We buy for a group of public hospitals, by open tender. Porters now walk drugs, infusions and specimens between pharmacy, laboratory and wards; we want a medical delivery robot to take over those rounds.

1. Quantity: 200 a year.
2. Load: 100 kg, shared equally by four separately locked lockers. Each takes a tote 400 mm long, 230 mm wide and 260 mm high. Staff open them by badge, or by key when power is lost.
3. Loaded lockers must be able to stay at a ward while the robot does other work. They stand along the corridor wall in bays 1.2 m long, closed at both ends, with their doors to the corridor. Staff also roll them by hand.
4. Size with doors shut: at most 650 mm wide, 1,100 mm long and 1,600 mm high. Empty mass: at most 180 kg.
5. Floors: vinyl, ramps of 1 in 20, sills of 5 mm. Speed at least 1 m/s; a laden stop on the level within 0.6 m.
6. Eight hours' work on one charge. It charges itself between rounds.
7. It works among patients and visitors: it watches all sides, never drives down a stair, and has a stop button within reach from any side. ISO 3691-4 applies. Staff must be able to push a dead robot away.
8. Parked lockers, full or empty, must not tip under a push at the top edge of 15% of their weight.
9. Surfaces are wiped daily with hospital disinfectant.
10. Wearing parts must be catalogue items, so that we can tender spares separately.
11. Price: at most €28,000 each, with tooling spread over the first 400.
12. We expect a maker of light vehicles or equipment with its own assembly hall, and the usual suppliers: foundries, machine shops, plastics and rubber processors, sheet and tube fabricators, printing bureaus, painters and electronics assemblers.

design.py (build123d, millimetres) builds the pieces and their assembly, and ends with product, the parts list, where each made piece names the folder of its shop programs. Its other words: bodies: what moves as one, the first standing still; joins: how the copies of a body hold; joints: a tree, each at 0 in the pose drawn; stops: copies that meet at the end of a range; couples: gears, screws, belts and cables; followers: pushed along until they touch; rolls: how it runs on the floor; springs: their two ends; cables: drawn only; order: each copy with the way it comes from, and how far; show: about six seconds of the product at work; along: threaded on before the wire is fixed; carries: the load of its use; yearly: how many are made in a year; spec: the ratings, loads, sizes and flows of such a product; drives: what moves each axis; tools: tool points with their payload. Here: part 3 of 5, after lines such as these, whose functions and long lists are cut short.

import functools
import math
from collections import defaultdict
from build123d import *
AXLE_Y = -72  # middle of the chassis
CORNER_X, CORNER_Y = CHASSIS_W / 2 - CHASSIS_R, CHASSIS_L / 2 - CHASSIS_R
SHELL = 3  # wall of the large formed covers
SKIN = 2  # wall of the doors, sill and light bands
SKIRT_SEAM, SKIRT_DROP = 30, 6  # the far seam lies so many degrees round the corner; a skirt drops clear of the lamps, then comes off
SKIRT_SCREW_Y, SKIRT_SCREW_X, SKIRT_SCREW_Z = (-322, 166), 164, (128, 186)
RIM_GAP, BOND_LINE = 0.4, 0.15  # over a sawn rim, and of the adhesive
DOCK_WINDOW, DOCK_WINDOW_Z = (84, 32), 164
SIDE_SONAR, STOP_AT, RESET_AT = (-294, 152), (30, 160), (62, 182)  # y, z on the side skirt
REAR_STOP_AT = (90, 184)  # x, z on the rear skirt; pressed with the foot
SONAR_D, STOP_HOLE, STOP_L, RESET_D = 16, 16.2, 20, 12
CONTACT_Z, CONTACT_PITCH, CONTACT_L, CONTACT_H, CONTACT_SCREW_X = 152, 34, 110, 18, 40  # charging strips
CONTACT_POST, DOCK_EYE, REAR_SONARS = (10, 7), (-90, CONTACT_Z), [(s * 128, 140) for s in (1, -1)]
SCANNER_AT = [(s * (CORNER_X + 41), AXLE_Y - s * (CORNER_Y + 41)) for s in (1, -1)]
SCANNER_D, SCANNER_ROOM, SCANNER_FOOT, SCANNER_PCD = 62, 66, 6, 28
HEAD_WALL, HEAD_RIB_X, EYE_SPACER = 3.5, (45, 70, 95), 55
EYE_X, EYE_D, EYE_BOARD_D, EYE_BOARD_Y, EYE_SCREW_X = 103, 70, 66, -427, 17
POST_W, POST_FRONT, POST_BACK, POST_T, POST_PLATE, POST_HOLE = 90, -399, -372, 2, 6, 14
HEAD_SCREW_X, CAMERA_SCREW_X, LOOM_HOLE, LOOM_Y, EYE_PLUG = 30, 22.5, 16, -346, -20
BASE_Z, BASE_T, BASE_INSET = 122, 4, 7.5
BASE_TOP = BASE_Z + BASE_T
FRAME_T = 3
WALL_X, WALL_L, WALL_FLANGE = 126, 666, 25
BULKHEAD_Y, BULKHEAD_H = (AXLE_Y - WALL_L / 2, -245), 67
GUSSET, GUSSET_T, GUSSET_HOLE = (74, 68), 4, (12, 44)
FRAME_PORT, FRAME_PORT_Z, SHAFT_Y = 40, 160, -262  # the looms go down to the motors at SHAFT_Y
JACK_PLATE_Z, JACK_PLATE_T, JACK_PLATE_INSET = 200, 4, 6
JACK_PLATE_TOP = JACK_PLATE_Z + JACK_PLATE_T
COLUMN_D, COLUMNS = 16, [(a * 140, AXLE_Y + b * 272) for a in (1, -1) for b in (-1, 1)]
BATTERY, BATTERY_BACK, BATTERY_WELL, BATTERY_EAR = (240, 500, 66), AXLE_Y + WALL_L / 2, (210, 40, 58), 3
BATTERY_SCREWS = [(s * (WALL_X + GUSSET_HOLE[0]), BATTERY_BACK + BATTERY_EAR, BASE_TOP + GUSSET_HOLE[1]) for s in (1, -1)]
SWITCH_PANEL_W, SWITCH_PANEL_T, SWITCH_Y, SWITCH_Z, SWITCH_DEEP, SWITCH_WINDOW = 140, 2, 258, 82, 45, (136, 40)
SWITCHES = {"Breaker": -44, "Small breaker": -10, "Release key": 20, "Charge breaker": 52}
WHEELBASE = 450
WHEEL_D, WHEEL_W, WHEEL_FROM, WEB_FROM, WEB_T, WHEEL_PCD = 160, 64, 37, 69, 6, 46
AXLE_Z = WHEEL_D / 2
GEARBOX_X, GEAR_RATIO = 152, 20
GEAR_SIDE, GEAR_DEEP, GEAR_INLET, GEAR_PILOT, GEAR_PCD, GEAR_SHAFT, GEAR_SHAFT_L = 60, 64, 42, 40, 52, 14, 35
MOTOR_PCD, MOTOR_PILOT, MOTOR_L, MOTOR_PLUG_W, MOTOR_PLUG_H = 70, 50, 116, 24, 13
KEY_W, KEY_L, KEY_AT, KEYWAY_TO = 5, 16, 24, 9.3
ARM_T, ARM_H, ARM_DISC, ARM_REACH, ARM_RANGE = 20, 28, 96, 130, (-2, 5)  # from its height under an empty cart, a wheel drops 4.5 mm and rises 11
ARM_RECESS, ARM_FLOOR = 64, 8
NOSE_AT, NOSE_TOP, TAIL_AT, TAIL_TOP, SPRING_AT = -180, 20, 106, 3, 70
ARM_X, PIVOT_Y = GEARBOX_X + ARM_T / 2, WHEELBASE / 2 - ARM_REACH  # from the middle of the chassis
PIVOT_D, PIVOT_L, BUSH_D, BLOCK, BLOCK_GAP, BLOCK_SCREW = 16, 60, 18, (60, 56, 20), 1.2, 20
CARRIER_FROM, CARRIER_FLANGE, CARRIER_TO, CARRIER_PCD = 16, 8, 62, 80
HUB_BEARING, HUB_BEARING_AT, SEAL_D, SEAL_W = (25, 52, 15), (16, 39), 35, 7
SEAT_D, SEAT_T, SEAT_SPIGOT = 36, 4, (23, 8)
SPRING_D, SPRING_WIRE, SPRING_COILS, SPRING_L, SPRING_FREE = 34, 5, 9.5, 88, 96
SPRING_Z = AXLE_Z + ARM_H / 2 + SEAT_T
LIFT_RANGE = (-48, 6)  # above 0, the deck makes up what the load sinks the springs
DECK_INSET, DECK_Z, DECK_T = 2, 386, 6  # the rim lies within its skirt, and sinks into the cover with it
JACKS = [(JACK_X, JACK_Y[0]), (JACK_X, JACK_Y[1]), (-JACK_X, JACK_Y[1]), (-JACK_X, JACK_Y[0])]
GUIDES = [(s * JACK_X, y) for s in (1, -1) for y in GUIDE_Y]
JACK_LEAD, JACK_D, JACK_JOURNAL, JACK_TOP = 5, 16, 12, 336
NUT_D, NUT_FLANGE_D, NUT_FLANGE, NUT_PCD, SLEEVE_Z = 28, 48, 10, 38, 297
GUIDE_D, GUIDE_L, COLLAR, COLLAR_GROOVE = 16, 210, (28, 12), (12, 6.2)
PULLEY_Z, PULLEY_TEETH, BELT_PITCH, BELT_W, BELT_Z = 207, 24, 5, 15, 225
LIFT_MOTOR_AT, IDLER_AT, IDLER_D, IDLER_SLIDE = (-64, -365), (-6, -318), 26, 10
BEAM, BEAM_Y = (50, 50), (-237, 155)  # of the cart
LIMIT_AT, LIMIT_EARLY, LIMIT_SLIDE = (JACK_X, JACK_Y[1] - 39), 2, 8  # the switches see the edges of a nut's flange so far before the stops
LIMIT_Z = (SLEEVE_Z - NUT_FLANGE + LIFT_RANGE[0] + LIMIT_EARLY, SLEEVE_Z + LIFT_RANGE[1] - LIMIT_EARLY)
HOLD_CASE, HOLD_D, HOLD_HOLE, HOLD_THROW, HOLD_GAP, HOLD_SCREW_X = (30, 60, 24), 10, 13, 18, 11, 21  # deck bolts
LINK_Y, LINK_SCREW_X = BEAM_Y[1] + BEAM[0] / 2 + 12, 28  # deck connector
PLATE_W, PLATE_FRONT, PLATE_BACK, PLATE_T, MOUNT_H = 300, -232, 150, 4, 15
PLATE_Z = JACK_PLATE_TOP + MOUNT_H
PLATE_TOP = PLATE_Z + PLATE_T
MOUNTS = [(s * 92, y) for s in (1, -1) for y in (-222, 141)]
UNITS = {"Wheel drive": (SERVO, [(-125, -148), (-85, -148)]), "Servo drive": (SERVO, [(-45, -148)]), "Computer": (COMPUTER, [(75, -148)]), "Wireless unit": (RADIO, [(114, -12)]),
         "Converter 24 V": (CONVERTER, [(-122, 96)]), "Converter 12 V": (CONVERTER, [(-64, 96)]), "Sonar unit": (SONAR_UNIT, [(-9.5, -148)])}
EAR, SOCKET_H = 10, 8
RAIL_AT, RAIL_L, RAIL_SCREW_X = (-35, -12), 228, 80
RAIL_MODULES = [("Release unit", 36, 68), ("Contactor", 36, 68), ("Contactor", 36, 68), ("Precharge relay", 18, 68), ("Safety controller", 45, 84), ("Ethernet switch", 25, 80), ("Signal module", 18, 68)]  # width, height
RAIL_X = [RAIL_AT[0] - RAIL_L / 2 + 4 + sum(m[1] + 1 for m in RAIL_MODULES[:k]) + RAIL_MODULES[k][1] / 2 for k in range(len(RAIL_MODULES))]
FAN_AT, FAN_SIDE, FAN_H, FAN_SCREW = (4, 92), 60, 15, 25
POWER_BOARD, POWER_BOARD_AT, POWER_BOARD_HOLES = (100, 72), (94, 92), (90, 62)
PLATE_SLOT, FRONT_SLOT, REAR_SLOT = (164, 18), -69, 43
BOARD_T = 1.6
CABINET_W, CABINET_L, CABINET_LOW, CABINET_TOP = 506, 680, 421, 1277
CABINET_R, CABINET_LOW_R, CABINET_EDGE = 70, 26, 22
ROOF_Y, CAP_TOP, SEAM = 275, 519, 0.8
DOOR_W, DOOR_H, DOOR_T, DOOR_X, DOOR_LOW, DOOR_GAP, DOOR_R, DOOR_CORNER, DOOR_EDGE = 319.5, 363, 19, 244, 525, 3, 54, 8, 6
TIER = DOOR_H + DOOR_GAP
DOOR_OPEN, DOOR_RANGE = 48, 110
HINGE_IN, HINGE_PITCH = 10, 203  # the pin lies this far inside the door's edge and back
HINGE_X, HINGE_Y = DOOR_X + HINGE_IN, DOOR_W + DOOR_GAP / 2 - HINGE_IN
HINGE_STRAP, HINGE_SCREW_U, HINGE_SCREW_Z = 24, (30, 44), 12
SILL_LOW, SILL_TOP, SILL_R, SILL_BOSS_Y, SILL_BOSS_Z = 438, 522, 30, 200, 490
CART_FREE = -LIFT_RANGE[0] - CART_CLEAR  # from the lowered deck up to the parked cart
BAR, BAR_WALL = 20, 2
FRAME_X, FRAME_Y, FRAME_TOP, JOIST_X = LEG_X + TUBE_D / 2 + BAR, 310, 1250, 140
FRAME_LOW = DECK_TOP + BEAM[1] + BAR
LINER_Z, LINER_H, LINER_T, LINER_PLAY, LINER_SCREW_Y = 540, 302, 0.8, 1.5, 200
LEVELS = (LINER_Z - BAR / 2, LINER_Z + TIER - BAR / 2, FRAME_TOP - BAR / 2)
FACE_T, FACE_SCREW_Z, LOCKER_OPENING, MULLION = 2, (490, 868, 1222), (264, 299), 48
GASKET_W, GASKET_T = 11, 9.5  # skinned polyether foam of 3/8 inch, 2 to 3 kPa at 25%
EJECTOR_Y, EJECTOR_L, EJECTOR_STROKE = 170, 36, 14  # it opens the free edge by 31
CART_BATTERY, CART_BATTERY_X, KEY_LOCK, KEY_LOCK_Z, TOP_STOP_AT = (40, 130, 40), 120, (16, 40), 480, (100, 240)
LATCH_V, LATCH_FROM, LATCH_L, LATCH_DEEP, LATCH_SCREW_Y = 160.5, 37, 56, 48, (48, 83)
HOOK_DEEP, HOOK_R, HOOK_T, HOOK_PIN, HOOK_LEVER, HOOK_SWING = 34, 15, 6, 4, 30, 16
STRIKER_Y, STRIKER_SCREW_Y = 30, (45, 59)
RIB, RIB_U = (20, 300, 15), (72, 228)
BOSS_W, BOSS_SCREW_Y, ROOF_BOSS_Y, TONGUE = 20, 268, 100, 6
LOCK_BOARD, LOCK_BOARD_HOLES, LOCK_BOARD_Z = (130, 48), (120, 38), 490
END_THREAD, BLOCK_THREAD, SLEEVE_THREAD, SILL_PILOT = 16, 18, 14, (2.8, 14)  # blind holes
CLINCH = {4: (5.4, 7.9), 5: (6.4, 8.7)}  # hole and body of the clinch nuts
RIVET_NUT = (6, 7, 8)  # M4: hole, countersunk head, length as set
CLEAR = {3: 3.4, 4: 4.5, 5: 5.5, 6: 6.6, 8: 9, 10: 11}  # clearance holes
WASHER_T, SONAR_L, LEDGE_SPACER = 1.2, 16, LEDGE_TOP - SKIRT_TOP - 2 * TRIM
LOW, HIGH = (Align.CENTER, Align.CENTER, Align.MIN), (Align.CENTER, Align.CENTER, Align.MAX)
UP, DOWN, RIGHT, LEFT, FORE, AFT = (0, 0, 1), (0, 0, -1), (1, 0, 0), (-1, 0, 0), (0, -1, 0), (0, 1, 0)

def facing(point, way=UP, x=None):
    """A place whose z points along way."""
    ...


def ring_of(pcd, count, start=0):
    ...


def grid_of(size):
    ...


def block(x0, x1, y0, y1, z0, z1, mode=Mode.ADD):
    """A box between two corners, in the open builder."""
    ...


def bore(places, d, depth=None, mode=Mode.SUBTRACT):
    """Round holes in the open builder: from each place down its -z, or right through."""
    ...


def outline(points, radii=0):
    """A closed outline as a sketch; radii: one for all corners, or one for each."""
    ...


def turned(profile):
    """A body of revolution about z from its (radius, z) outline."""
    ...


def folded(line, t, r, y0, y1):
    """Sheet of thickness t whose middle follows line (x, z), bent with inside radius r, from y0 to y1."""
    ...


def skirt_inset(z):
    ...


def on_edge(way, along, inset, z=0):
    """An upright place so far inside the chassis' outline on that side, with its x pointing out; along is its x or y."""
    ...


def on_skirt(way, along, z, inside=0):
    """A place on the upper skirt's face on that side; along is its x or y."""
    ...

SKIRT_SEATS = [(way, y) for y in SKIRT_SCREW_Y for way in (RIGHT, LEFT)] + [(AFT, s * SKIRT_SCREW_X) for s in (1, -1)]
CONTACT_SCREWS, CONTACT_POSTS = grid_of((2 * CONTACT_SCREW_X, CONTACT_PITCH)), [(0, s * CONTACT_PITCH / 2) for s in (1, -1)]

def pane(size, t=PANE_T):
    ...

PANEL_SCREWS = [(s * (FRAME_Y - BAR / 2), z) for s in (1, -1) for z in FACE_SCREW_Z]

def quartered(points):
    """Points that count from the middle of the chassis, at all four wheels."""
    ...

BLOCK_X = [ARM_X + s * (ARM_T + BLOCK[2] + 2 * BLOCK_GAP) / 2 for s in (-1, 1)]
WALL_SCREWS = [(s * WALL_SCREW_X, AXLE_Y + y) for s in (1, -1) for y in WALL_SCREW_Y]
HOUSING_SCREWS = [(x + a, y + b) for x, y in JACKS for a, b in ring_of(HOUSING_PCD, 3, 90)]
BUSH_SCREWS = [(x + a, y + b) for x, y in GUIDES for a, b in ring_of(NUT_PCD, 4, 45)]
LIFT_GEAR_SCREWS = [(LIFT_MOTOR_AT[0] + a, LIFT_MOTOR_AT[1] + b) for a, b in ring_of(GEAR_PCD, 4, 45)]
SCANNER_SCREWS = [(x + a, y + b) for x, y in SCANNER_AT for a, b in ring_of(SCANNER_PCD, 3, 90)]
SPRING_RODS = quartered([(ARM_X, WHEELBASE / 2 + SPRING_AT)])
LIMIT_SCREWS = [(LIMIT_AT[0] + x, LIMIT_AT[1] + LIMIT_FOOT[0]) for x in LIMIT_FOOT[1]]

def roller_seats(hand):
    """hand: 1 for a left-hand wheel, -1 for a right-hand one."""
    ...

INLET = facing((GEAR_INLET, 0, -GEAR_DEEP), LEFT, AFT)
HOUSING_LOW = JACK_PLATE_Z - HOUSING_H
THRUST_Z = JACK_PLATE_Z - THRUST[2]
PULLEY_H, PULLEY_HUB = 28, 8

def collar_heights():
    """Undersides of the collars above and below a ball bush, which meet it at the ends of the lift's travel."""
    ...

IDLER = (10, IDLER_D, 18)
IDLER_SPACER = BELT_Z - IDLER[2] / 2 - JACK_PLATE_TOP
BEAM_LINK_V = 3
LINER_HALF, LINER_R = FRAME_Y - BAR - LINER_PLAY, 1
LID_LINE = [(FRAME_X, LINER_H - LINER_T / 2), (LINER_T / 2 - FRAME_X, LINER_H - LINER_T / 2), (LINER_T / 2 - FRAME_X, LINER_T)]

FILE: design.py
def make_liner_lid():
    """Ceiling and back of a tier."""
    with BuildPart() as part:
        add(folded(LID_LINE, LINER_T, LINER_R, LINER_T - LINER_HALF, LINER_HALF - LINER_T))
        fillet([e for e in part.edges().group_by(Axis.Z)[0] if e.length < 2 * LINER_T], 2)
    return part.part


def make_partition():
    """Parts a tier into two lockers, behind the mullion."""
    back, top = LINER_T - FRAME_X, LINER_H - LINER_T
    with BuildPart() as part:
        with BuildSketch():
            add(outline([(back, LINER_T), (FRAME_X, LINER_T), (FRAME_X, top), (back, top)], 2))
        extrude(amount=LINER_T / 2, both=True)
    return part.part


DOOR_Z = [DOOR_LOW + DOOR_H / 2 + tier * TIER for tier in (0, 1)]
LOCKERS = [(s * (MULLION + LOCKER_OPENING[0]) / 2, LINER_Z + LINER_H / 2 + tier * TIER) for tier in (0, 1) for s in (-1, 1)]
LATCH_SCREWS = [(s * y, z + LATCH_V) for s in (1, -1) for y in LATCH_SCREW_Y for z in DOOR_Z]
LOCK_BOARD_POSTS = [(y, LOCK_BOARD_Z + z) for y, z in grid_of(LOCK_BOARD_HOLES)]
SILL_BOSSES = [(s * SILL_BOSS_Y, SILL_BOSS_Z) for s in (1, -1)]


def make_face_plate():
    """Its own x runs along the cabinet, y up."""
    with BuildPart() as part:
        with BuildSketch():
            with Locations((0, (FRAME_LOW + FRAME_TOP) / 2 + 1)):
                RectangleRounded(2 * FRAME_Y - 2, FRAME_TOP - FRAME_LOW - 4, 10)
            with Locations(*LOCKERS):
                RectangleRounded(*LOCKER_OPENING, 6, mode=Mode.SUBTRACT)
            with Locations(*[(s * (STRIKER_Y - 0.5), z + LATCH_V) for s in (1, -1) for z in DOOR_Z]):
                RectangleRounded(11, 23, 2, mode=Mode.SUBTRACT)
        extrude(amount=FACE_T)
        bore(PANEL_SCREWS, CLEAR[4])
        bore(LATCH_SCREWS, CLEAR[3])
        bore([(s * EJECTOR_Y, z + LATCH_V) for s in (1, -1) for z in DOOR_Z], 12.3)
        bore(SILL_BOSSES, 4)
        bore(LOCK_BOARD_POSTS, 4.2)
    return part.part


def make_gasket():
    """Drawn at its free thickness; the latched door squeezes it by 26%, with 26 to 39 N."""
    with BuildPart() as part:
        with BuildSketch():
            RectangleRounded(LOCKER_OPENING[0] + 2 * GASKET_W, LOCKER_OPENING[1] + 2 * GASKET_W, 6 + GASKET_W)
            RectangleRounded(*LOCKER_OPENING, 6, mode=Mode.SUBTRACT)
        extrude(amount=GASKET_T)
    return part.part


HINGE_SCREWS = [(u, s * HINGE_PITCH / 2) for s in (1, -1) for u in HINGE_SCREW_U]
STRIKER_SCREWS = [(HINGE_Y - y, LATCH_V) for y in STRIKER_SCREW_Y]


def door_plate(corner):
    """The door's inner skin, about its mid-plane so that it serves both hands."""
    x0, x1, y = 7, DOOR_W - HINGE_IN - SKIN - 0.6, DOOR_H / 2 - SKIN - 0.6
    with BuildPart() as part:
        with BuildSketch():
            add(outline([(x0, -y), (x1, -y), (x1, y), (x0, y)], [3, 5.5, 5.5, corner]))
        extrude(amount=SKIN / 2, both=True)
        bore(HINGE_SCREWS, CLEAR[4])
        bore(STRIKER_SCREWS, CLINCH[4][0])
    return part.part


def make_lower_door_plate():
    return door_plate(3)


def make_upper_door_plate():
    return door_plate(DOOR_R - 16)


def make_door_rib():
    with BuildPart() as part:
        Box(*RIB, align=LOW)
    return part.part


STRIKER_T, STRIKER_H, STRIKER_BAR, STRIKER_EYE = 2, 20, 4, 12
STRIKER_REACH = DOOR_X - FRAME_X + HOOK_DEEP - HOOK_R + STRIKER_BAR
HOOK_AT = Pos(STRIKER_Y + STRIKER_T / 2, 0, -HOOK_DEEP)
STRIKER_LINE = [(STRIKER_SCREW_Y[1] + 8, -STRIKER_T / 2), (STRIKER_Y + STRIKER_T / 2, -STRIKER_T / 2), (STRIKER_Y + STRIKER_T / 2, -STRIKER_REACH)]


def make_striker():
    """x counts from the doors' meeting edge, z from the door's back."""
    with BuildPart() as part:
        add(folded(STRIKER_LINE, STRIKER_T, STRIKER_T, -STRIKER_H / 2, STRIKER_H / 2))
        bore([(y, 0) for y in STRIKER_SCREW_Y], CLEAR[4])
        with BuildSketch(Plane.YZ):
            with Locations((0, STRIKER_BAR + STRIKER_EYE / 2 - STRIKER_REACH)):  # the gasket keeps the bar beyond this eye on the hook
                RectangleRounded(STRIKER_EYE, STRIKER_EYE, 0.8)
        extrude(amount=STRIKER_Y + 3, mode=Mode.SUBTRACT)
    return part.part


def make_latch_case():
    """x counts from the doors' meeting edge, z from the face plate's back. Solenoid, spring and switch lie in the block over the hook's lever."""
    half, start, end = HOOK_T / 2 + 0.1, STRIKER_Y - 5, LATCH_FROM + LATCH_L
    with BuildPart() as part:
        block(LATCH_FROM, end, -13, 13, -LATCH_DEEP, 0)
        block(start, end, -13, 13, -LATCH_DEEP, 6 - HOOK_DEEP)
        for x, z in ((LATCH_FROM + 7, -9), (LATCH_FROM + HOOK_LEVER, 2 - HOOK_DEEP)):
            block(start, x, -half, half, 2 - LATCH_DEEP, z, Mode.SUBTRACT)
        with Locations(HOOK_AT * Rot(90, 0, 0)):
            Cylinder(HOOK_PIN / 2, 2 * HOOK_T)
        bore([(y, 0, 0) for y in LATCH_SCREW_Y], 3, 7)
    return part.part


def make_latch_bolt():
    """The hook, about its pin. Its face is round about the pin, so the door's load neither locks nor opens it; the closing striker swings it aside by its bevel."""
    with BuildPart() as part:
        with BuildSketch(Plane.XZ):
            add(outline([(-2, 0), (6, 0), (6, HOOK_R + 8), (3, HOOK_R + 8), (-2, HOOK_R + 1)], [0, 0, 1.5, 1, 0.5]))
            Circle(HOOK_R + 0.05, mode=Mode.SUBTRACT)
            add(outline([(0, -2), (HOOK_LEVER, -2), (HOOK_LEVER, 2), (6, 2), (6, HOOK_R + 1), (2, HOOK_R + 1), (2, 0), (0, 0)], [0, 1, 1, 3, 0, 0, 0, 0]))
            Circle(HOOK_PIN + 0.5)
            Circle(HOOK_PIN / 2 + 0.03, mode=Mode.SUBTRACT)
        extrude(amount=HOOK_T / 2, both=True)
    return part.part


def make_ejector_body():
    """z counts from the face plate's front."""
    return turned([(0, -EJECTOR_L), (6, -EJECTOR_L), (6, 0), (8, 0), (8, 1.5), (3.05, 1.5), (3.05, -8), (4.55, -8), (4.55, -12 - EJECTOR_STROKE), (0, -12 - EJECTOR_STROKE)])


def make_ejector_pin():
    """As the shut door holds it in."""
    tip, tail = DOOR_X - FRAME_X - FACE_T, -10 - EJECTOR_STROKE
    return turned([(0, tail), (4.5, tail), (4.5, tail + 2), (3, tail + 2), (3, tip - 2), (1, tip), (0, tip)])


def make_key_lock():
    """The cabinet's, whose drum pulls four Bowden cables, and the brake release's key switch."""
    r, length = KEY_LOCK[0] / 2, KEY_LOCK[1]
    with BuildPart() as part:
        add(turned([(0, -length), (r - 0.5, -length), (r - 0.5, -12), (r, -12), (r, 0), (r + 2, 0), (r + 1, 2), (0, 2)]))
        block(-1, 1, -4, 4, -10, 2, Mode.SUBTRACT)
    return part.part


def make_hinge_strap():
    """Fixed half of a concealed hinge, about its pin y."""
    seat = FRAME_X - BAR / 2 - HINGE_X
    with BuildPart() as part:
        bore([facing((0, HINGE_STRAP / 2, 0), AFT)], 8, HINGE_STRAP, Mode.ADD)
        block(-2, 1, -HINGE_STRAP / 2, HINGE_STRAP / 2, seat, 0)
        block(-2, 1, -19, 19, seat - 9, seat + 9)
        bore([facing((0, 0, 0), AFT)], 4.1)
        bore([facing((0, s * HINGE_SCREW_Z, seat), LEFT) for s in (1, -1)], CLEAR[4])
    return part.part


def make_hinge_leaf():
    """Moving half, with its pin and the bar that meets the strap at 110 degrees."""
    back, half = SKIN - HINGE_IN, HINGE_STRAP / 2 + 0.15
    with BuildPart() as part:
        block(0, HINGE_SCREW_U[1] + 8, -22, 22, back, back + 4)
        bore([facing((0, 22, 0), AFT)], 11, 44, Mode.ADD)
        with Locations(Rot(0, DOOR_RANGE, 0)):
            Box(3.5, 44, 7, align=(Align.MAX, Align.CENTER, Align.MAX))
        block(-20, 7, -half, half, -20, 20, Mode.SUBTRACT)
        with Locations(Rot(0, DOOR_RANGE, 0) * Pos(-2, 0, -4.2)):
            Box(1.5, 44, 2.8, align=(Align.MAX, Align.CENTER, Align.MAX))
        bore([facing((0, 22, 0), AFT)], 4, 44, Mode.ADD)
        bore([(u, 0) for u in HINGE_SCREW_U], 4)
    return part.part


def make_top_boss():
    """Bonded into the end shell's upper curve; its tongue lies on a joist."""
    bend_y, bend_z = CABINET_R - CABINET_L / 2, CABINET_TOP - CABINET_R
    with BuildPart() as part:
        with BuildSketch(Plane.YZ):
            add(outline([(8 - BOSS_SCREW_Y, FRAME_TOP), (8 - BOSS_SCREW_Y, FRAME_TOP + TONGUE), (-ROOF_Y - 10, FRAME_TOP + TONGUE), (-ROOF_Y - 10, CABINET_TOP), (-FRAME_Y - 8, CABINET_TOP), (-FRAME_Y - 8, FRAME_TOP)], [0, 0, 4, 0, 0, 0]))
            with Locations((bend_y, bend_z)):
                Circle(CABINET_R - SHELL, mode=Mode.INTERSECT)
        extrude(amount=BOSS_W / 2, both=True)
        bore([(0, -BOSS_SCREW_Y, FRAME_TOP)], CLEAR[4])
    return part.part


def make_foot_boss():
    """Bonded across the seam of end shell and base cap; its tongue lies under a joist."""
    wall, z = SHELL + BOND_LINE - CABINET_L / 2, LINER_Z - BAR
    with BuildPart() as part:
        with BuildSketch(Plane.YZ):
            add(outline([(wall, z - 36), (wall + 6, z - 36), (wall + 6, z - TONGUE), (8 - BOSS_SCREW_Y, z - TONGUE), (8 - BOSS_SCREW_Y, z), (wall + 6, z), (wall + 6, z + 36), (wall, z + 36)], [0, 0, 6, 0, 0, 6, 0, 0]))
        extrude(amount=BOSS_W / 2, both=True)
        bore([(0, -BOSS_SCREW_Y)], CLEAR[4])
    return part.part


ROOF_HOOK = 7


def make_roof_boss():
    """Bonded under the roof, and hooked round a joist from the far side; the origin is on the joist's axis."""
    h, top = BAR / 2, CABINET_TOP - SHELL - LEVELS[2]
    with BuildPart() as part:
        with BuildSketch(Plane.XZ):
            add(outline([(-h - TONGUE, top), (-h - TONGUE, -h - 5), (ROOF_HOOK - h, -h - 5), (ROOF_HOOK - h, -h - 0.3), (-h, -h - 0.3), (-h, h), (h, h), (h, top)], [0] * 4 + [2.6] * 2 + [0] * 2))
        extrude(amount=BOSS_W / 2, both=True)
        bore([facing((0, 0, 0), LEFT)], CLEAR[4])
    return part.part


def make_sill_boss():
    with BuildPart() as part:
        Cylinder(10, DOOR_X + DOOR_T - SKIN - BOND_LINE - FRAME_X - FACE_T, align=LOW)
        bore([facing((0, 0, 0), DOWN)], *SILL_PILOT)
    return part.part


# ======== Electrics but for the sensors and buttons


def ears(size, at=(0, 0)):
    return [(at[0], at[1] + s * (size[1] + EAR) / 2) for s in (1, -1)]


UNIT_SCREWS = [p for size, places in UNITS.values() for at in places for p in ears(size, at)]
RAIL_SCREWS = [(RAIL_AT[0] + s * RAIL_SCREW_X, RAIL_AT[1]) for s in (1, -1)]
FAN_SCREWS = [(FAN_AT[0] + s * FAN_SCREW, FAN_AT[1] + s * FAN_SCREW) for s in (1, -1)]
POWER_BOARD_POSTS = [(POWER_BOARD_AT[0] + x, POWER_BOARD_AT[1] + y) for x, y in grid_of(POWER_BOARD_HOLES)]


def make_electronics_plate():
    with BuildPart() as part:
        with BuildSketch():
            with Locations((0, (PLATE_FRONT + PLATE_BACK) / 2)):
                RectangleRounded(PLATE_W, PLATE_BACK - PLATE_FRONT, 8)
            with Locations((0, FRONT_SLOT), (0, REAR_SLOT)):
                SlotOverall(*PLATE_SLOT, mode=Mode.SUBTRACT)
        extrude(amount=PLATE_T)
        bore([FAN_AT], FAN_SIDE - 6)
        bore(MOUNTS, CLEAR[4])
        bore(UNIT_SCREWS + RAIL_SCREWS + FAN_SCREWS, 4)
        bore(POWER_BOARD_POSTS, 4.2)
    return part.part


def cased_unit(size, fins=0, sockets=2, aerials=0):
    """A bought unit with a screw ear at each end, and sockets along its top."""
    w, length, h = size
    with BuildPart() as part:
        Box(w, length, h, align=LOW)
        fillet(part.edges().filter_by(Axis.Y).group_by(Axis.Z)[-1], 2)
        Box(min(w, 30), length + 2 * EAR, 2, align=LOW)
        bore(ears(size), CLEAR[4])
        if fins:
            with Locations((0, 0, h)), GridLocations((w - 10) / fins, 0, fins, 1):
                Box((w - 10) / fins / 2, length - 32, 8, align=HIGH, mode=Mode.SUBTRACT)
        with Locations((0, 0, h)), GridLocations(0, (length - 16) / (sockets - 1), 1, sockets):
            Box(w - 8, 12, SOCKET_H, align=LOW)
        if aerials:
            with Locations((w / 2 - 10, 0, h)), GridLocations(0, 20, 1, aerials):
                Cylinder(4, 45, align=LOW)
    return part.part


RAIL_H = 7.5  # EN 60715, 35 x 7.5


def make_din_rail():
    half = [(0, 0), (13.5, 0), (13.5, RAIL_H - 1), (17.5, RAIL_H - 1), (17.5, RAIL_H), (12.5, RAIL_H), (12.5, 1), (0, 1)]
    with BuildPart() as part:
        with BuildSketch(Plane.YZ):
            add(outline(half[1:-1] + [(-y, z) for y, z in half[-2:0:-1]]))
        extrude(amount=RAIL_L / 2, both=True)
        bore([(s * RAIL_SCREW_X, 0) for s in (1, -1)], CLEAR[4])
    return part.part


def rail_module(width, height):
    """Clips on the rail; it has terminals on both shoulders."""
    half = [(14.5, 4), (42, 4), (42, height - 18), (23, height - 18), (23, height)]
    clip = [(14.5, RAIL_H - 1), (17.5, RAIL_H - 1), (17.5, RAIL_H)]
    with BuildPart() as part:
        with BuildSketch(Plane.YZ):
            right = clip[::-1] + half
            add(outline(right + [(-y, z) for y, z in right[::-1]]))
        extrude(amount=width / 2, both=True)
        with Locations((0, 0, height - 18)), GridLocations(width / 2, 66, 2, 2):
            Cylinder(3, 6, align=HIGH, mode=Mode.SUBTRACT)
        block(3 - width / 2, width / 2 - 3, -6, 6, height, height + 4)
    return part.part


def make_fan():
    with BuildPart() as part:
        with BuildSketch():
            RectangleRounded(FAN_SIDE, FAN_SIDE, 4)
            Circle(FAN_SIDE / 2 - 2, mode=Mode.SUBTRACT)
            Circle(12)
            with PolarLocations(20, 7):
                Rectangle(18, 4, rotation=20)
        extrude(amount=FAN_H)
        bore(grid_of((2 * FAN_SCREW, 2 * FAN_SCREW)), CLEAR[4])
    return part.part


def make_battery():
    """Lies on the base plate, and slides out aft; the origin is under its rear face."""
    (w, length, h), (x, y, z) = BATTERY, BATTERY_SCREWS[0]
    with BuildPart() as part:
        block(-w / 2, w / 2, -length, 0, 0, h)
        fillet(part.edges().filter_by(Axis.Y), 4)
        for s in (1, -1):
            block(s * (w / 2 - 12), s * (x + 9), 0, BATTERY_EAR, GUSSET_HOLE[1] - 10, GUSSET_HOLE[1] + 10)
        bore([facing((s * x, 0, GUSSET_HOLE[1]), AFT) for s in (1, -1)], CLEAR[5])
        block(-BATTERY_WELL[0] / 2, BATTERY_WELL[0] / 2, -BATTERY_WELL[1], 0, h - BATTERY_WELL[2], h, Mode.SUBTRACT)  # well of the power, charge and data sockets
    return part.part


def panel_breaker(width):
    """Its threaded neck and toggle pass the panel, whose back is z = 0."""
    with BuildPart() as part:
        Box(width, 42, SWITCH_DEEP, align=HIGH)
        Cylinder(6, 10, align=LOW)
        Cone(2, 3, 22, align=LOW)
    return part.part


def make_ring_lug():
    with BuildPart() as part:
        Cylinder(5, 1, align=LOW)
        block(0, 10, -3, 3, 0, 1)
        block(9, 20, -3, 3, 0, 6)
        bore([(0, 0)], 5.3)
    return part.part


def make_scanner():
    with BuildPart() as part:
        add(turned([(0, 0), (SCANNER_D / 2, 0), (SCANNER_D / 2, 54), (SCANNER_D / 2 - 4, 58), (26, 58), (25, 81), (23, 83), (0, 83)]))
        bore([facing((*p, 0), DOWN) for p in ring_of(SCANNER_PCD, 3, 90)], 4, 9)
    return part.part


def camera(width, height, depth):
    with BuildPart() as part:
        add(pane((width, height), depth))
        bore([facing((s * CAMERA_SCREW_X, 0, 0), DOWN) for s in (1, -1)], 3, 6)
        bore([(x, 0, depth) for x in (-width / 3, -width / 10, width / 3)], 9, 1)
    return part.part


def barrel(d, length, lip=0):
    """A round sensor or button whose face lies on z = 0."""
    with BuildPart() as part:
        Cylinder(d / 2, length, align=HIGH)
        chamfer(part.edges().sort_by(Axis.Z)[0], 0.8)
        if lip:
            Cylinder(d / 2 + 1, lip, align=LOW)
    return part.part


def sleeved(d, length, lip=0):
    """A round sensor in a rubber sleeve, whose barb springs out behind the wall."""
    r = d / 2 + 0.2
    face = [(r + 0.8, 0), (r + 0.8, lip)] if lip else []
    return turned([(0, -length), (r - 1, -length), (r - 0.2, 0.8 - length), (r - 0.2, -SHELL - 4), (r + 0.5, -SHELL - 0.4), (r, -SHELL - 0.4), (r, 0), *face, (0, lip)])


def make_stop_body():
    return turned([(0, -STOP_L), (7.5, -STOP_L), (7.5, -10), (8, -10), (8, 0), (10, 0), (10, 5), (6.6, 5), (6.6, -1), (0, -1)])


def make_stop_head():
    with BuildPart() as part:
        with BuildSketch(Plane.XZ):
            add(outline([(0, 3), (6.5, 3), (6.5, 10), (14, 10), (14, 19), (0, 19)], [0, 0, 0, 1, 6, 0]))
        revolve(axis=Axis.Z)
    return part.part


def sleeve(bore_d, d, length):
    return turned([(bore_d / 2, 0), (d / 2, 0), (d / 2, length), (bore_d / 2, length)])


def make_speaker():
    return turned([(0, -2), (15, -0.5), (15, 0), (18, 0), (18, -1), (14.5, -4), (8, -4), (8, -8), (0, -8)])


LINK_H = 10


def make_deck_plug():
    """Block of spring pins on the deck, as the seated cart presses them in."""
    with BuildPart() as part:
        Box(2 * LINK_SCREW_X + 12, 20, 3, align=LOW)
        Box(40, 20, LINK_H - 3, align=LOW)
        with GridLocations(9, 9, 4, 2):
            Cylinder(1.5, LINK_H, align=LOW)
        bore([(s * LINK_SCREW_X, 0) for s in (1, -1)], CLEAR[4])
    return part.part


def make_cabinet_socket():
    """Block of contact pads on the rear beam."""
    beam = BEAM_Y[1] + BEAM[0] / 2 - LINK_Y
    with BuildPart() as part:
        block(-20, 20, beam, 11, LINK_H, 36)
        block(-LINK_SCREW_X - 6, LINK_SCREW_X + 6, beam, beam + 4, 20, 36)
        bore([facing((s * LINK_SCREW_X, 0, BEAM[1] / 2 + BEAM_LINK_V), AFT) for s in (1, -1)], CLEAR[4])
    return part.part


def make_mount():
    with BuildPart() as part:
        Cylinder(7.5, MOUNT_H, align=LOW)
        Cylinder(2, 6, align=HIGH)
        bore([(0, 0, MOUNT_H)], 4, 5)
    return part.part


def board(size, holes):
    with BuildPart() as part:
        with BuildSketch():
            RectangleRounded(*size, 3)
        extrude(amount=BOARD_T)
        bore(grid_of(holes), 3.2)
    return part.part


def make_power_board():
    return board(POWER_BOARD, POWER_BOARD_HOLES)


def make_lock_board():
    return board(LOCK_BOARD, LOCK_BOARD_HOLES)


def make_eye_board():
    with BuildPart() as part:
        Cylinder(EYE_BOARD_D / 2, BOARD_T, align=LOW)
        bore([(s * EYE_SCREW_X, 0) for s in (1, -1)], 3.2)
    return part.part


# ======== Standard fasteners

HEADS = {"ISO4762": {3: (5.5, 3), 4: (7, 4), 5: (8.5, 5), 6: (10, 6), 8: (13, 8), 10: (16, 10)}, "ISO7380": {3: (5.7, 1.65), 4: (7.6, 2.2), 5: (9.5, 2.75)}, "TAPPING": {3.5: (6.6, 2.9)}}
NUTS = {"ISO4032 M5": (5, 8, 4.7), "ISO4032 M8": (8, 13, 6.8), "ISO4032 M10": (10, 16, 8.4), "ISO4035 M12x1": (12, 18, 6)}


def screw(name):
    kind, size = name.split()
    d, length = map(float, size.lstrip("M").split("x"))
    across, high = HEADS.get(kind, {}).get(d, (0, 0))
    with BuildPart() as part:
        Cylinder(d / 2, length, align=HIGH)
        if kind == "ISO10642":
            add(turned([(0, 0), (1.12 * d, 0), (d / 2, -0.62 * d), (0, -0.62 * d)]))
        elif high:
            Cylinder(across / 2, high, align=LOW)
            fillet(part.edges().sort_by(Axis.Z)[-1], 0.08 * d if kind == "ISO4762" else min(0.8 * high, across / 3.5))
        if kind != "ROD":
            with BuildSketch(Plane.XY.offset(high)):
                RegularPolygon(d * (0.4 if kind == "ISO4762" else 0.25), 6, major_radius=False)
            extrude(amount=-0.45 * d, mode=Mode.SUBTRACT)
    return part.part


def nut(name):
    d, across, high = NUTS[name]
    with BuildPart() as part:
        with BuildSketch():
            RegularPolygon(across / 2, 6, major_radius=False)
            Circle(d / 2, mode=Mode.SUBTRACT)
        extrude(amount=high)
    return part.part


def make_insert():
    return turned([(1.5, -4), (2, -4), (2, 0), (1.5, 0)])


def make_eye_spacer():
    with BuildPart() as part:
        with BuildSketch():
            RegularPolygon(2.75, 6, major_radius=False)
        extrude(amount=EYE_SPACER)
        Cylinder(1.5, 6, align=HIGH)
        bore([(0, 0, EYE_SPACER)], 3, 7)
    return part.part


def clinch_nut(d):
    shank, body = (size / 2 for size in CLINCH[d])
    return turned([(d / 2, -0.9), (shank, -0.9), (shank, 0), (body, 0), (body, 2), (d / 2, 2)])


def make_rivet_nut():
    """As set: its head lies flush, and its neck is folded to a collar behind the tube's wall."""
    r, head, length = RIVET_NUT[0] / 2, RIVET_NUT[1] / 2, RIVET_NUT[2]
    return turned([(2, -length), (r, -length), (r, -BAR_WALL - 1.2), (r + 1, -BAR_WALL - 1.2), (r + 1, -BAR_WALL), (r, -BAR_WALL), (r, r - head), (head, 0), (2.35, 0), (2.35, -3.5), (2, -3.5)])


# ======== Catalogue units: thrust bearing and linear bush

THRUST_BORE = 12  # bore of the shaft washer
THRUST_OD = 26  # outside diameter of the housing washer
THRUST_H = 9  # height
THRUST_HB = 13  # bore of the housing washer, clear of the shaft
THRUST_R = 0.3  # smallest corner radius of the washers
THRUST_BALL = 4.762  # ball diameter
THRUST_N = 11  # balls


def thrust_helper(bore, outside):
    with BuildPart() as washer:
        Cylinder(outside / 2, (THRUST_H - 0.55 * THRUST_BALL) / 2, align=(Align.CENTER, Align.CENTER, Align.MIN))
        Cylinder(bore / 2, THRUST_H, mode=Mode.SUBTRACT)
        fillet(washer.edges().filter_by(GeomType.CIRCLE).group_by(Axis.Z)[0], THRUST_R)
        with Locations((0, 0, THRUST_H / 2 + 0.02 * THRUST_BALL - 0.02)):
            Torus((THRUST_BORE + THRUST_OD) / 4, 0.52 * THRUST_BALL, mode=Mode.SUBTRACT)  # the groove that the balls run in
    return washer.part


def make_thrust_housing_washer():
    return thrust_helper(THRUST_HB, THRUST_OD)


def make_thrust_balls():
    with BuildPart() as balls:
        Cylinder((THRUST_BORE + THRUST_OD) / 4 + 0.58 * THRUST_BALL, 0.35 * THRUST_BALL)  # the cage
        Cylinder((THRUST_BORE + THRUST_OD) / 4 - 0.58 * THRUST_BALL, THRUST_H, mode=Mode.SUBTRACT)
        with PolarLocations((THRUST_BORE + THRUST_OD) / 4, THRUST_N):
            Sphere(THRUST_BALL / 2)
    return Pos(0, 0, THRUST_H / 2) * balls.part


def make_thrust_shaft_washer():
    return Location((0, 0, THRUST_H), (180, 0, 0)) * thrust_helper(THRUST_BORE, THRUST_OD - 0.2)


LINEAR_SHAFT = 16  # shaft diameter (h6, hardened)
LINEAR_D = 28  # outer diameter
LINEAR_L = 37  # length
LINEAR_SPAN = 0  # over the retaining ring grooves; 0 where there are none
LINEAR_RING = 0  # groove width
LINEAR_ROOT = 0  # groove diameter
LINEAR_FLANGE = 48  # flange diameter; 0 where there is none
LINEAR_FT = 6  # flange thickness
LINEAR_PCD = 38  # flange holes' circle
LINEAR_HOLE = 4.5  # flange hole
LINEAR_HEAD = 7.5  # counterbore diameter
LINEAR_SINK = 4.1  # counterbore depth
LINEAR_OPEN = 0  # angle of the opening; 0 where the bush is closed


def make_linear_bush():
    low = (Align.CENTER, Align.CENTER, Align.MIN)
    with BuildPart() as bush:
        Cylinder(LINEAR_D / 2, LINEAR_L, align=low)
        chamfer(bush.edges().filter_by(GeomType.CIRCLE), LINEAR_D * 0.02)
        if LINEAR_SPAN:  # grooves for retaining rings
            with Locations((0, 0, LINEAR_L / 2 - LINEAR_SPAN / 2), (0, 0, LINEAR_L / 2 + LINEAR_SPAN / 2 - LINEAR_RING)):
                Cylinder(LINEAR_D, LINEAR_RING, align=low, mode=Mode.SUBTRACT)
                Cylinder(LINEAR_ROOT / 2, LINEAR_RING, align=low)
        if LINEAR_FLANGE:
            Cylinder(LINEAR_FLANGE / 2, LINEAR_FT, align=low)
            with Locations(Plane.XY.rotated((180, 0, 0))):
                with PolarLocations(LINEAR_PCD / 2, 4, 45):
                    CounterBoreHole(LINEAR_HOLE / 2, LINEAR_HEAD / 2, LINEAR_SINK, LINEAR_FT)
        with Locations((0, 0, 0), (0, 0, LINEAR_L - LINEAR_D * 0.03)):  # the end seals lie a little inside the sleeve
            Cylinder(LINEAR_D * 0.3 + LINEAR_SHAFT * 0.2, LINEAR_D * 0.03, align=low, mode=Mode.SUBTRACT)
        Cylinder(LINEAR_SHAFT / 2 + 0.02, LINEAR_L, align=low, mode=Mode.SUBTRACT)
        if LINEAR_OPEN:  # a wedge cut away for the shaft's supports
            with BuildSketch():
                Polygon((0, 0), (-LINEAR_D * math.tan(math.radians(LINEAR_OPEN / 2)), -LINEAR_D), (LINEAR_D * math.tan(math.radians(LINEAR_OPEN / 2)), -LINEAR_D), align=None)
            extrude(amount=LINEAR_L, mode=Mode.SUBTRACT)
    return bush.part.moved(Location((0, 0, -LINEAR_FT)))  # the flange's seat comes to z = 0

# ======== Where each copy sits, what it moves with, and the order of assembly

PLACES, BODIES, JOINS, JOINTS, COUPLES, STOPS, DRIVES = defaultdict(list), defaultdict(list, frame=[]), [], [], [], [], []
FOLLOWERS = []
CORNERS = {f"{hand} {name}": (side, end) for side, hand in ((1, "left"), (-1, "right")) for end, name in ((-1, "front"), (1, "rear"))}
BOLTS_DRAWN = {"front deck bolt": HOLD_THROW, "rear deck bolt": HOLD_THROW}
HERE, HALF_TURN = Location(), Rot(0, 0, 180)
CHASSIS_TURN = Pos(0, 2 * AXLE_Y) * HALF_TURN
ON_POST = Pos(0, POST_FRONT) * Rot(0, 0, -90)


def fit(piece, *places, body="frame"):
    """Places copies of a piece on a body, and gives their names."""
    names = [f"{piece}-{len(PLACES[piece]) + k + 1}" for k in range(len(places))]
    PLACES[piece] += places
    BODIES[body] += names
    return names


def place_of(copy):
    piece, number = copy.rsplit("-", 1)
    return PLACES[piece][int(number) - 1]


def along(place, way=UP):
    return [round(v, 6) for v in (place * Pos(*way)).position - place.position]


def put(names, way=None, travel=None, **words):
    return {"put": list(names), **({"from": list(way), "travel": travel} if way else {}), **words}


def group(name, steps, way=None, travel=None, **words):
    return [{"group": name, "steps": steps}, put(["@" + name], way, travel, **words)]


def fix(piece, places, body="frame", travel=40, to=None, how="press"):
    """One step for copies that go in along their own z; to: the copy that each is joined to."""
    names = fit(piece, *places, body=body)
    if to:
        join(names, to, how)
    return put(names, along(places[0]), travel)


def join(these, those, how):
    JOINS.extend([a, b, how] for a in these for b in those)


def level(points, z, way=UP):
    return [facing((*p, z), way, RIGHT) for p in points]


def joint(name, kind, on, place, way=UP, **words):
    JOINTS.append({"name": name, "type": kind, "on": on, "moves": name, "at": list(place.position), "axis": along(place, way), **words})


def clamped_sensors(piece, seats, t, out):
    """M12 sensors through a plate of thickness t, out proud of the seats, with a nut on each side."""
    return [fix(piece, [seat * Pos(0, 0, out) for seat in seats]), fix("Lock nut M12", seats, travel=20), fix("Lock nut M12", [seat * Pos(0, 0, -t) * Rot(180, 0, 0) for seat in seats], travel=25)]

def frame_steps():
    base = fit("Base plate", Pos(0, 0, BASE_Z))
    panel = fit("Switch panel", Rot(0, 0, 90))
    bulkheads = fit("Bulkhead", *[facing((0, y + FRAME_T, BASE_TOP), FORE, RIGHT) for y in BULKHEAD_Y])
    walls = fit("Frame wall", Pos(0, AXLE_Y), Pos(0, AXLE_Y) * HALF_TURN)
    gussets = fit("Gusset", *[facing((x, y, BASE_TOP), (0, -x, 0), (x, 0, 0)) for x, y in quartered([(WALL_X, PIVOT_Y), (WALL_X, WHEELBASE / 2 + TAIL_AT)])])
    join(panel + bulkheads + walls + gussets, base, "weld")  # MIG, outside the battery's bay
    join(bulkheads + gussets[:4], walls[:1], "weld")
    join(bulkheads + gussets[4:], walls[1:], "weld")
    steps = [put(base), put(panel, DOWN, 20), put(bulkheads, UP, 20)]
    for side, hand, wall in zip((1, -1), ("left", "right"), walls):
        nuts = fix("Clinch nut M5", level([p for p in WALL_SCREWS if p[0] * side > 0], JACK_PLATE_Z - FRAME_T, DOWN), travel=100, to=[wall])
        steps += group(f"{hand} wall", [put([wall]), nuts], path=[[30 * side, 0, 0], [0, 0, 100]])
    steps += [put(gussets, UP, 100), fix("Slot trim", level([(0, SHAFT_Y)], BASE_Z), to=base)]
    for name, x in SWITCHES.items():
        face, back = (facing((x, y, SWITCH_Z), AFT, RIGHT) for y in (SWITCH_Y, SWITCH_Y - SWITCH_PANEL_T))
        if name == "Release key":
            steps += [fix(name, [face], travel=50), fix("Key lock nut", [back * Rot(180, 0, 0)], travel=60)]
        else:
            steps += [put(fit(name, back), FORE, 90), fix("Lock nut M12", [face])]
    return steps


def gear_motor(name, place, turn, kind, body, output):
    """A gearbox with its key, and the steps that screw a motor to it."""
    seat = place * INLET * Rot(0, 0, turn)
    gearbox = fit("Gearbox case", place, body=body) + fit("Gearbox output", place, body=output) + fit("Gearbox input", seat, body=name)
    motor_parts = fit(kind + " stator", seat, body=body) + fit(kind + " rotor", seat, body=name)
    joint(name, "hinge", body, seat)
    COUPLES.append({"follows": name, "drive": output, "ratio": GEAR_RATIO, "between": [gearbox[2], gearbox[1]], "unit": True})
    key = fit("Key", place * Pos(0, 0, KEY_AT), body=output)
    join(key, gearbox[1:2], "press")
    return motor_parts, [put(gearbox), put(key, along(place, RIGHT), 20), put(motor_parts, along(seat, DOWN), 40),
                         fix("Screw M5x16", [seat * p for p in level(ring_of(MOTOR_PCD, 4, 45), -7, DOWN)], body, 140)]


def drive_steps(corner, side, end):
    """A front drive is the rear one of the other side, turned about the middle of the chassis. Seen from above, the wheels' rollers make an X."""
    arm, wheel, out, inward = f"{corner} arm", f"{corner} wheel", (side, 0, 0), (-side, 0, 0)
    hand, axle_y, across, tail = side * end, AXLE_Y + end * WHEELBASE / 2, (end, 0, 0), (0, end, 0)
    face = facing((side * GEARBOX_X, axle_y, AXLE_Z), out, (0, -end, 0))
    at = lambda z: face * Pos(0, 0, z)
    on_arm = lambda x, z, way=UP: facing((side * ARM_X, axle_y + end * x, AXLE_Z + z), way)
    on_pivot = lambda x, way=across: facing((x, AXLE_Y + end * PIVOT_Y, AXLE_Z), way, tail)
    pivot = on_pivot(side * ARM_X)
    joint(arm, "hinge", "frame", pivot, range=list(ARM_RANGE), holds_by="load")  # the floor holds it up against its spring
    joint(wheel, "hinge", arm, facing(face.position, RIGHT))
    motor_parts, motor_steps = gear_motor(f"{corner} motor", face, 0, "Drive motor", arm, wheel)
    DRIVES.append({"joint": wheel, "by": motor_parts, "rated": 11.5, "peak": 34, "speed": 900, "brake": True})

    carrier, axle = fit("Hub carrier", face, body=arm), fit("Axle", face, body=wheel)
    outer, inner = fit("Hub bearing outer ring", *map(at, HUB_BEARING_AT), body=arm), fit("Hub bearing inner ring", *map(at, HUB_BEARING_AT), body=wheel)
    seal, clip = fit("Shaft seal", at(CARRIER_TO - SEAL_W), body=arm), fit("Circlip", at(HUB_BEARING_AT[0]), body=wheel)
    mecanum = fit("Left-hand wheel" if hand > 0 else "Right-hand wheel", face, body=wheel)
    for k, seat in enumerate(roller_seats(hand), 1):
        mecanum += fit("Roller", face * seat, body=f"{corner} roller {k}")
        joint(f"{corner} roller {k}", "hinge", wheel, face * seat)
    join(outer + seal, carrier, "press")
    join(inner, axle, "press")
    join(clip, axle, "snap")
    # A sleeve through the empty inner seat backs the outer bearing's inner ring while the axle goes in. The inner bearing follows, pressed by both rings, with the axle on the anvil.
    hub_steps = [put(carrier), put([outer[1], inner[1]], out, 40), put(seal, out, 20), put(axle, out, 70), put([outer[0], inner[0]], inward, 30), put(clip, inward, 15)]

    buffers = fit("Buffer", on_arm(NOSE_AT, NOSE_TOP), on_arm(TAIL_AT, TAIL_TOP), body=arm)
    STOPS.extend({"joint": arm, "at": angle, "between": [buffer, "Base plate-1"]} for angle, buffer in zip(ARM_RANGE, buffers))
    steps = [put(fit("Left arm" if hand > 0 else "Right arm", facing(face.position, across, tail), body=arm)), put(fit("Pivot pin", pivot, body=arm), out, 60),
             fix("Set screw M6x6", [on_arm(-ARM_REACH, -PIVOT_D / 2 - 6 + 0.02, DOWN)], arm, 20)]
    for x, way, name in zip(BLOCK_X, (inward, out), ("inner", "outer")):
        pivot_block = fit("Pivot block", on_pivot(side * x))
        bush = fix("Pivot bush", [on_pivot(side * x - way[0] * BLOCK[2] / 2, (-way[0], 0, 0))], travel=25, to=pivot_block)
        steps += group(f"{corner} {name} block", [put(pivot_block), bush], way, 25)
    steps += [*group(f"{corner} gear motor", motor_steps, path=[[40 * inward[0], 0, 0], [0, 0, 100]]),
              fix("Screw M5x16", [face * p for p in level(ring_of(GEAR_PCD, 4, 45), ARM_FLOOR)], arm), *group(f"{corner} hub", hub_steps, out, 40),
              fix("Screw M6x20", [face * p for p in level(ring_of(CARRIER_PCD, 6, 30), ARM_T + CARRIER_FLANGE)], arm, 70),
              put(mecanum, out, 50), fix("Screw M6x12", [face * p for p in level(ring_of(WHEEL_PCD, 5), WEB_FROM + WEB_T)], wheel),
              put(buffers, UP, 20), fix("Stud M8x25", [on_arm(SPRING_AT, ARM_H / 2 + 11)], arm), fix("Spring seat", [on_arm(SPRING_AT, ARM_H / 2)], arm)]
    return group(f"{corner} drive", steps, DOWN, 180)


def pulley_steps(place, body, way):
    pulley = fit("Pulley", place, body=body)
    return pulley, [put(pulley, way, 70), fix("Set screw M5x6", [place * facing((0, GEAR_SHAFT / 2 - 0.01 + 6, PULLEY_HUB / 2), AFT)], body, 25)]


def collar_steps(end, way):
    """Collars on the front guide posts, for one end of the lift's travel."""
    seats = level(GUIDES[::2], collar_heights()[end])
    collars = fit("Stop collar", *seats, body="lift")
    STOPS.append({"joint": "lift", "at": LIFT_RANGE[end], "between": [collars[0], "Ball bush-1"]})
    return [put(collars, way, 150), fix("Set screw M6x8", [seat * facing((0, COLLAR[0] / 2, COLLAR[1] / 2), AFT) for seat in seats], "lift", 15)]


def lift_steps():
    # Below -20 the cart stands on its castors, and the deck sinks on alone
    joint("lift", "slide", "frame", Pos(0, 0, DECK_Z), range=list(LIFT_RANGE), after={**BOLTS_DRAWN, "cabinet": CART_FREE})
    plate = fit("Jack plate", Pos(0, 0, JACK_PLATE_Z))
    brackets = fit("Skirt bracket", *[on_edge(way, at, SHELL + skirt_inset(JACK_PLATE_Z), JACK_PLATE_Z) for way, at in SKIRT_SEATS])
    join(brackets, plate, "weld")
    steps = [put(plate), put(brackets, DOWN, 20), fix("Slot trim", level([(0, SHAFT_Y)], JACK_PLATE_Z), to=plate)]
    for k, at in enumerate(JACKS, 1):
        jack, foot = f"jack {k}", Pos(*at)
        housing = fit("Jack housing", foot * Pos(0, 0, JACK_PLATE_Z))
        radial = fit("Jack bearing outer ring", foot * Pos(0, 0, HOUSING_LOW)) + fit("Jack bearing inner ring", foot * Pos(0, 0, HOUSING_LOW), body=jack)
        thrust = [fit(f"Thrust bearing {part}", foot * Pos(0, 0, THRUST_Z), body=body)[0] for part, body in (("seat", "frame"), ("balls", jack), ("washer", jack))]
        unit = fit("Ball screw", foot, body=jack) + fit("Ball nut", foot * Pos(0, 0, SLEEVE_Z), body="lift")
        key = fit("Key", foot * Pos(0, 0, JACK_PLATE_Z + KEY_AT), body=jack)
        join(radial[:1], housing, "press")
        join(radial[1:] + thrust[2:] + key, unit[:1], "press")
        joint(jack, "hinge", "frame", foot * Pos(0, 0, JACK_PLATE_Z))
        COUPLES.append({"follows": jack, "drive": "lift", "ratio": -360 / JACK_LEAD, "between": unit, "unit": True})
        spindle = [put(unit), fix("Nut sleeve", [foot * Pos(0, 0, SLEEVE_Z)], "lift", 80), fix("Button screw M5x20", [foot * p for p in level(ring_of(NUT_PCD, 4, 45), SLEEVE_Z - NUT_FLANGE, DOWN)], "lift", 130),
                   put(key, RIGHT, 20), *pulley_steps(foot * Pos(0, 0, PULLEY_Z), jack, DOWN)[1],
                   put(thrust, DOWN, 40)]  # on the bench, the shaft washer is pressed up to the screw's shoulder; stiff grease keeps balls and seat on it
        steps += [*group(f"housing {k}", [put(housing), put(radial, DOWN, 20)], DOWN, 20), fix("Screw M5x16", level(HOUSING_SCREWS[3 * k - 3:3 * k], JACK_PLATE_TOP)),
                  *group(jack, spindle, UP, 50), put(fit("Lock nut M12", foot * Pos(0, 0, HOUSING_LOW - 6), body=jack), DOWN, 20)]
    gear = Pos(*LIFT_MOTOR_AT, JACK_PLATE_Z)
    joint("lift pulley", "hinge", "frame", gear)
    motor_parts, motor_steps = gear_motor("lift motor", gear, 180, "Lift motor", "frame", "lift pulley")  # its plug points up, out of the way of the swinging gearbox
    DRIVES.append({"joint": "lift", "by": motor_parts, "rated": 2500, "peak": 5000, "speed": 12, "brake": True})  # both are limits of the drive's current
    pulley, on_shaft = pulley_steps(Pos(*LIFT_MOTOR_AT, PULLEY_Z), "lift pulley", UP)
    axis = Pos(*IDLER_AT, JACK_PLATE_TOP + IDLER_SPACER)
    idler = fit("Idler sleeve", axis) + fit("Idler roller", axis, body="idler")
    joint("idler", "hinge", "frame", axis)
    COUPLES.extend([{"follows": "lift pulley", "drive": "jack 1", "between": [*pulley, "Pulley-1"], "belt": "Belt-1"},
                    {"follows": "idler", "drive": "jack 1", "between": [idler[1], "Pulley-1"], "belt": "Belt-1", "crossed": True}])
    limit = Pos(*LIMIT_AT, JACK_PLATE_TOP) * Rot(0, 0, 90)
    switches = [put(fit("Limit bracket", limit)), *clamped_sensors("Proximity switch", [limit * facing((FRAME_T, 0, z - JACK_PLATE_TOP), RIGHT) for z in LIMIT_Z], FRAME_T, 10)]
    seat_z = SPRING_Z + SPRING_L + SEAT_T
    steps += [*group("lift gear motor", motor_steps, DOWN, 50), fix("Screw M5x12", level(LIFT_GEAR_SCREWS, JACK_PLATE_TOP)), *on_shaft,
              fix("Idler spacer", level([IDLER_AT], JACK_PLATE_TOP)), put(idler, UP, 30), fix("Screw M10x45", [axis * Pos(0, 0, IDLER[2])], travel=60),
              put(fit("Nut M10", facing((*IDLER_AT, JACK_PLATE_Z), DOWN)), path=[[0, 0, -16], [0, 60, 0]]),
              put(fit("Ball bush", *level(GUIDES, JACK_PLATE_Z)), DOWN, 40), fix("Screw M4x8", level(BUSH_SCREWS, JACK_PLATE_Z - LINEAR_FT + LINEAR_SINK, DOWN)),
              fix("Guide post", level(GUIDES, DECK_Z), "lift", 70), *collar_steps(0, UP), *collar_steps(1, DOWN),
              fix("Stud M8x40", level(SPRING_RODS, seat_z + 28), travel=50), fix("Nut M8", level(SPRING_RODS, JACK_PLATE_TOP)), fix("Nut M8", level(SPRING_RODS, JACK_PLATE_Z, DOWN)), fix("Spring seat", level(SPRING_RODS, seat_z, DOWN)),
              *group("limit switches", switches, UP, 190), fix("Screw M4x8", level(LIMIT_SCREWS, JACK_PLATE_TOP + FRAME_T), travel=120),
              fix("Column", level(COLUMNS, JACK_PLATE_TOP)), fix("Screw M6x16", level(COLUMNS, JACK_PLATE_Z, DOWN)),
              fix("Scanner foot", level(SCANNER_AT, JACK_PLATE_TOP)), fix("Cable bush", level(SCANNER_AT, JACK_PLATE_Z, DOWN), to=plate),
              fix("Scanner", level(SCANNER_AT, JACK_PLATE_TOP + SCANNER_FOOT)), fix("Screw M4x16", level(SCANNER_SCREWS, JACK_PLATE_Z, DOWN))]
    return [fix("Spring", level(SPRING_RODS, SPRING_Z)), *group("lift", steps, UP, 120), fix("Screw M5x10", level(WALL_SCREWS, JACK_PLATE_TOP), travel=160),
            put(fit("Belt", Pos(0, 0, BELT_Z)), in_place="wound")]


def electronics_steps():
    plate, rail = fit("Electronics plate", Pos(0, 0, PLATE_Z)), fit("Rail", Pos(*RAIL_AT, PLATE_TOP))
    steps = [put(plate), fix("Standoff M3x12", level(POWER_BOARD_POSTS, PLATE_Z), to=plate), fix("Slot trim", level([(0, FRONT_SLOT), (0, REAR_SLOT)], PLATE_Z), to=plate),
             put(rail, UP, 20), fix("Button screw M4x6", level(RAIL_SCREWS, PLATE_TOP + 1))]
    for (name, width, height), x in zip(RAIL_MODULES, RAIL_X):
        module = fit(name, Pos(x, RAIL_AT[1], PLATE_TOP))
        join(module, rail, "clamp")  # it slides on along the rail from its +x end
        steps.append(put(module, RIGHT, RAIL_L))
    steps += [fix(name, level(places, PLATE_TOP)) for name, (size, places) in UNITS.items()]
    steps += [fix("Screw M4x8", level(UNIT_SCREWS, PLATE_TOP + 2), travel=90), fix("Fan", level([FAN_AT], PLATE_TOP)), fix("Screw M4x20", level(FAN_SCREWS, PLATE_TOP + FAN_H)),
              fix("Power board", level([POWER_BOARD_AT], PLATE_Z + 12)), fix("Screw M3x6", level(POWER_BOARD_POSTS, PLATE_Z + 12 + BOARD_T))]
    return [fix("Rubber mount", level(MOUNTS, JACK_PLATE_TOP)), *group("electronics", steps, UP, 140), fix("Screw M4x8", level(MOUNTS, PLATE_TOP), travel=100)]


def battery_steps():
    return [put(fit("Battery", Pos(0, BATTERY_BACK, BASE_TOP)), AFT, BATTERY[1] + 40), fix("Screw M5x10", [facing(p, AFT) for p in BATTERY_SCREWS])]


def stop_button_steps(name, seat, body="frame", wall=SHELL):
    button = fit("Stop button head", seat, body=name) + fit("Stop button body", seat, body=body)
    joint(name, "slide", body, seat, DOWN, range=[0, 4], holds_by="hand")  # its own catch keeps it in until it is twisted
    STOPS.append({"joint": name, "at": 4, "between": button})
    return [put(button, along(seat), 50), put(fit("Stop button nut", seat * Pos(0, 0, -wall - 4), body=body), along(seat, DOWN), 32)]


def pad_step(a, b, skirt_copy):
    pad = fit("Corner pad", Pos(a * CORNER_X, AXLE_Y + b * CORNER_Y) * Rot(0, 0, math.degrees(math.atan2(b, a))))
    join(pad, skirt_copy, "glue")
    return put(pad, (a, b, 0), 50)


def skirt_steps():
    """Each skirt gets its buttons and sensors on the bench, and goes on last; their leads plug in."""
    front, side, rear = fit("Front skirt", HERE), fit("Side skirt", HERE), fit("Rear skirt", HERE)
    contact, reset, eye = on_skirt(AFT, 0, CONTACT_Z), on_skirt(RIGHT, *RESET_AT), on_skirt(FORE, 0, DOCK_WINDOW_Z)
    inside = lambda points, z: [contact * p for p in level(points, z, DOWN)]
    lug = 3 - CONTACT_POST[1]
    front_steps = [put(front), *stop_button_steps("left stop", on_skirt(RIGHT, *STOP_AT)), fix("Sonar", [on_skirt(RIGHT, *SIDE_SONAR)], to=front),
                   fix("Reset button", [reset]), fix("Lock nut M12", [reset * Pos(0, 0, -SHELL) * Rot(180, 0, 0)]),
                   fix("Toe sensor", [eye], to=front), fix("Dock window", [eye], to=front, how="glue"), pad_step(1, -1, front)]
    side_steps = [put(side), *stop_button_steps("right stop", on_skirt(LEFT, *STOP_AT)), fix("Sonar", [on_skirt(LEFT, *SIDE_SONAR)], to=side), pad_step(-1, -1, side)]
    rear_steps = [put(rear), *stop_button_steps("rear stop", on_skirt(AFT, *REAR_STOP_AT)), fix("Contact block", [contact]), fix("Charging strip", [contact * Pos(*p, 3) for p in CONTACT_POSTS]),
                  fix("Countersunk screw M5x20", [contact * p for p in level(CONTACT_SCREWS + CONTACT_POSTS, 8)]), fix("Wide washer M5", inside(CONTACT_SCREWS, -SHELL)),
                  fix("Contact sleeve", inside(CONTACT_POSTS, 3)), fix("Ring lug", inside(CONTACT_POSTS, lug)), fix("Spring washer M5", inside(CONTACT_POSTS, lug - 1)),
                  fix("Nut M5", inside(CONTACT_SCREWS, -SHELL - WASHER_T) + inside(CONTACT_POSTS, lug - 1 - WASHER_T)),
                  fix("Dock receiver", [on_skirt(AFT, *DOCK_EYE)], to=rear), fix("Safety sonar", [on_skirt(AFT, *at) for at in REAR_SONARS], to=rear), pad_step(1, 1, rear), pad_step(-1, 1, rear)]
    drop, a = [0, 0, -SKIRT_DROP], math.radians(SKIRT_SEAM)
    return [*group("front skirt", front_steps, path=[drop, [560 * math.cos(a), -560 * math.sin(a), 0]]), *group("side skirt", side_steps, path=[drop, [-120, 0, 0]]), *group("rear skirt", rear_steps, AFT, 120),
            *[fix("Button screw M4x8", [on_skirt(way, at, z) for face, at in SKIRT_SEATS if face == way for z in SKIRT_SCREW_Z]) for way in (RIGHT, LEFT, AFT)]]
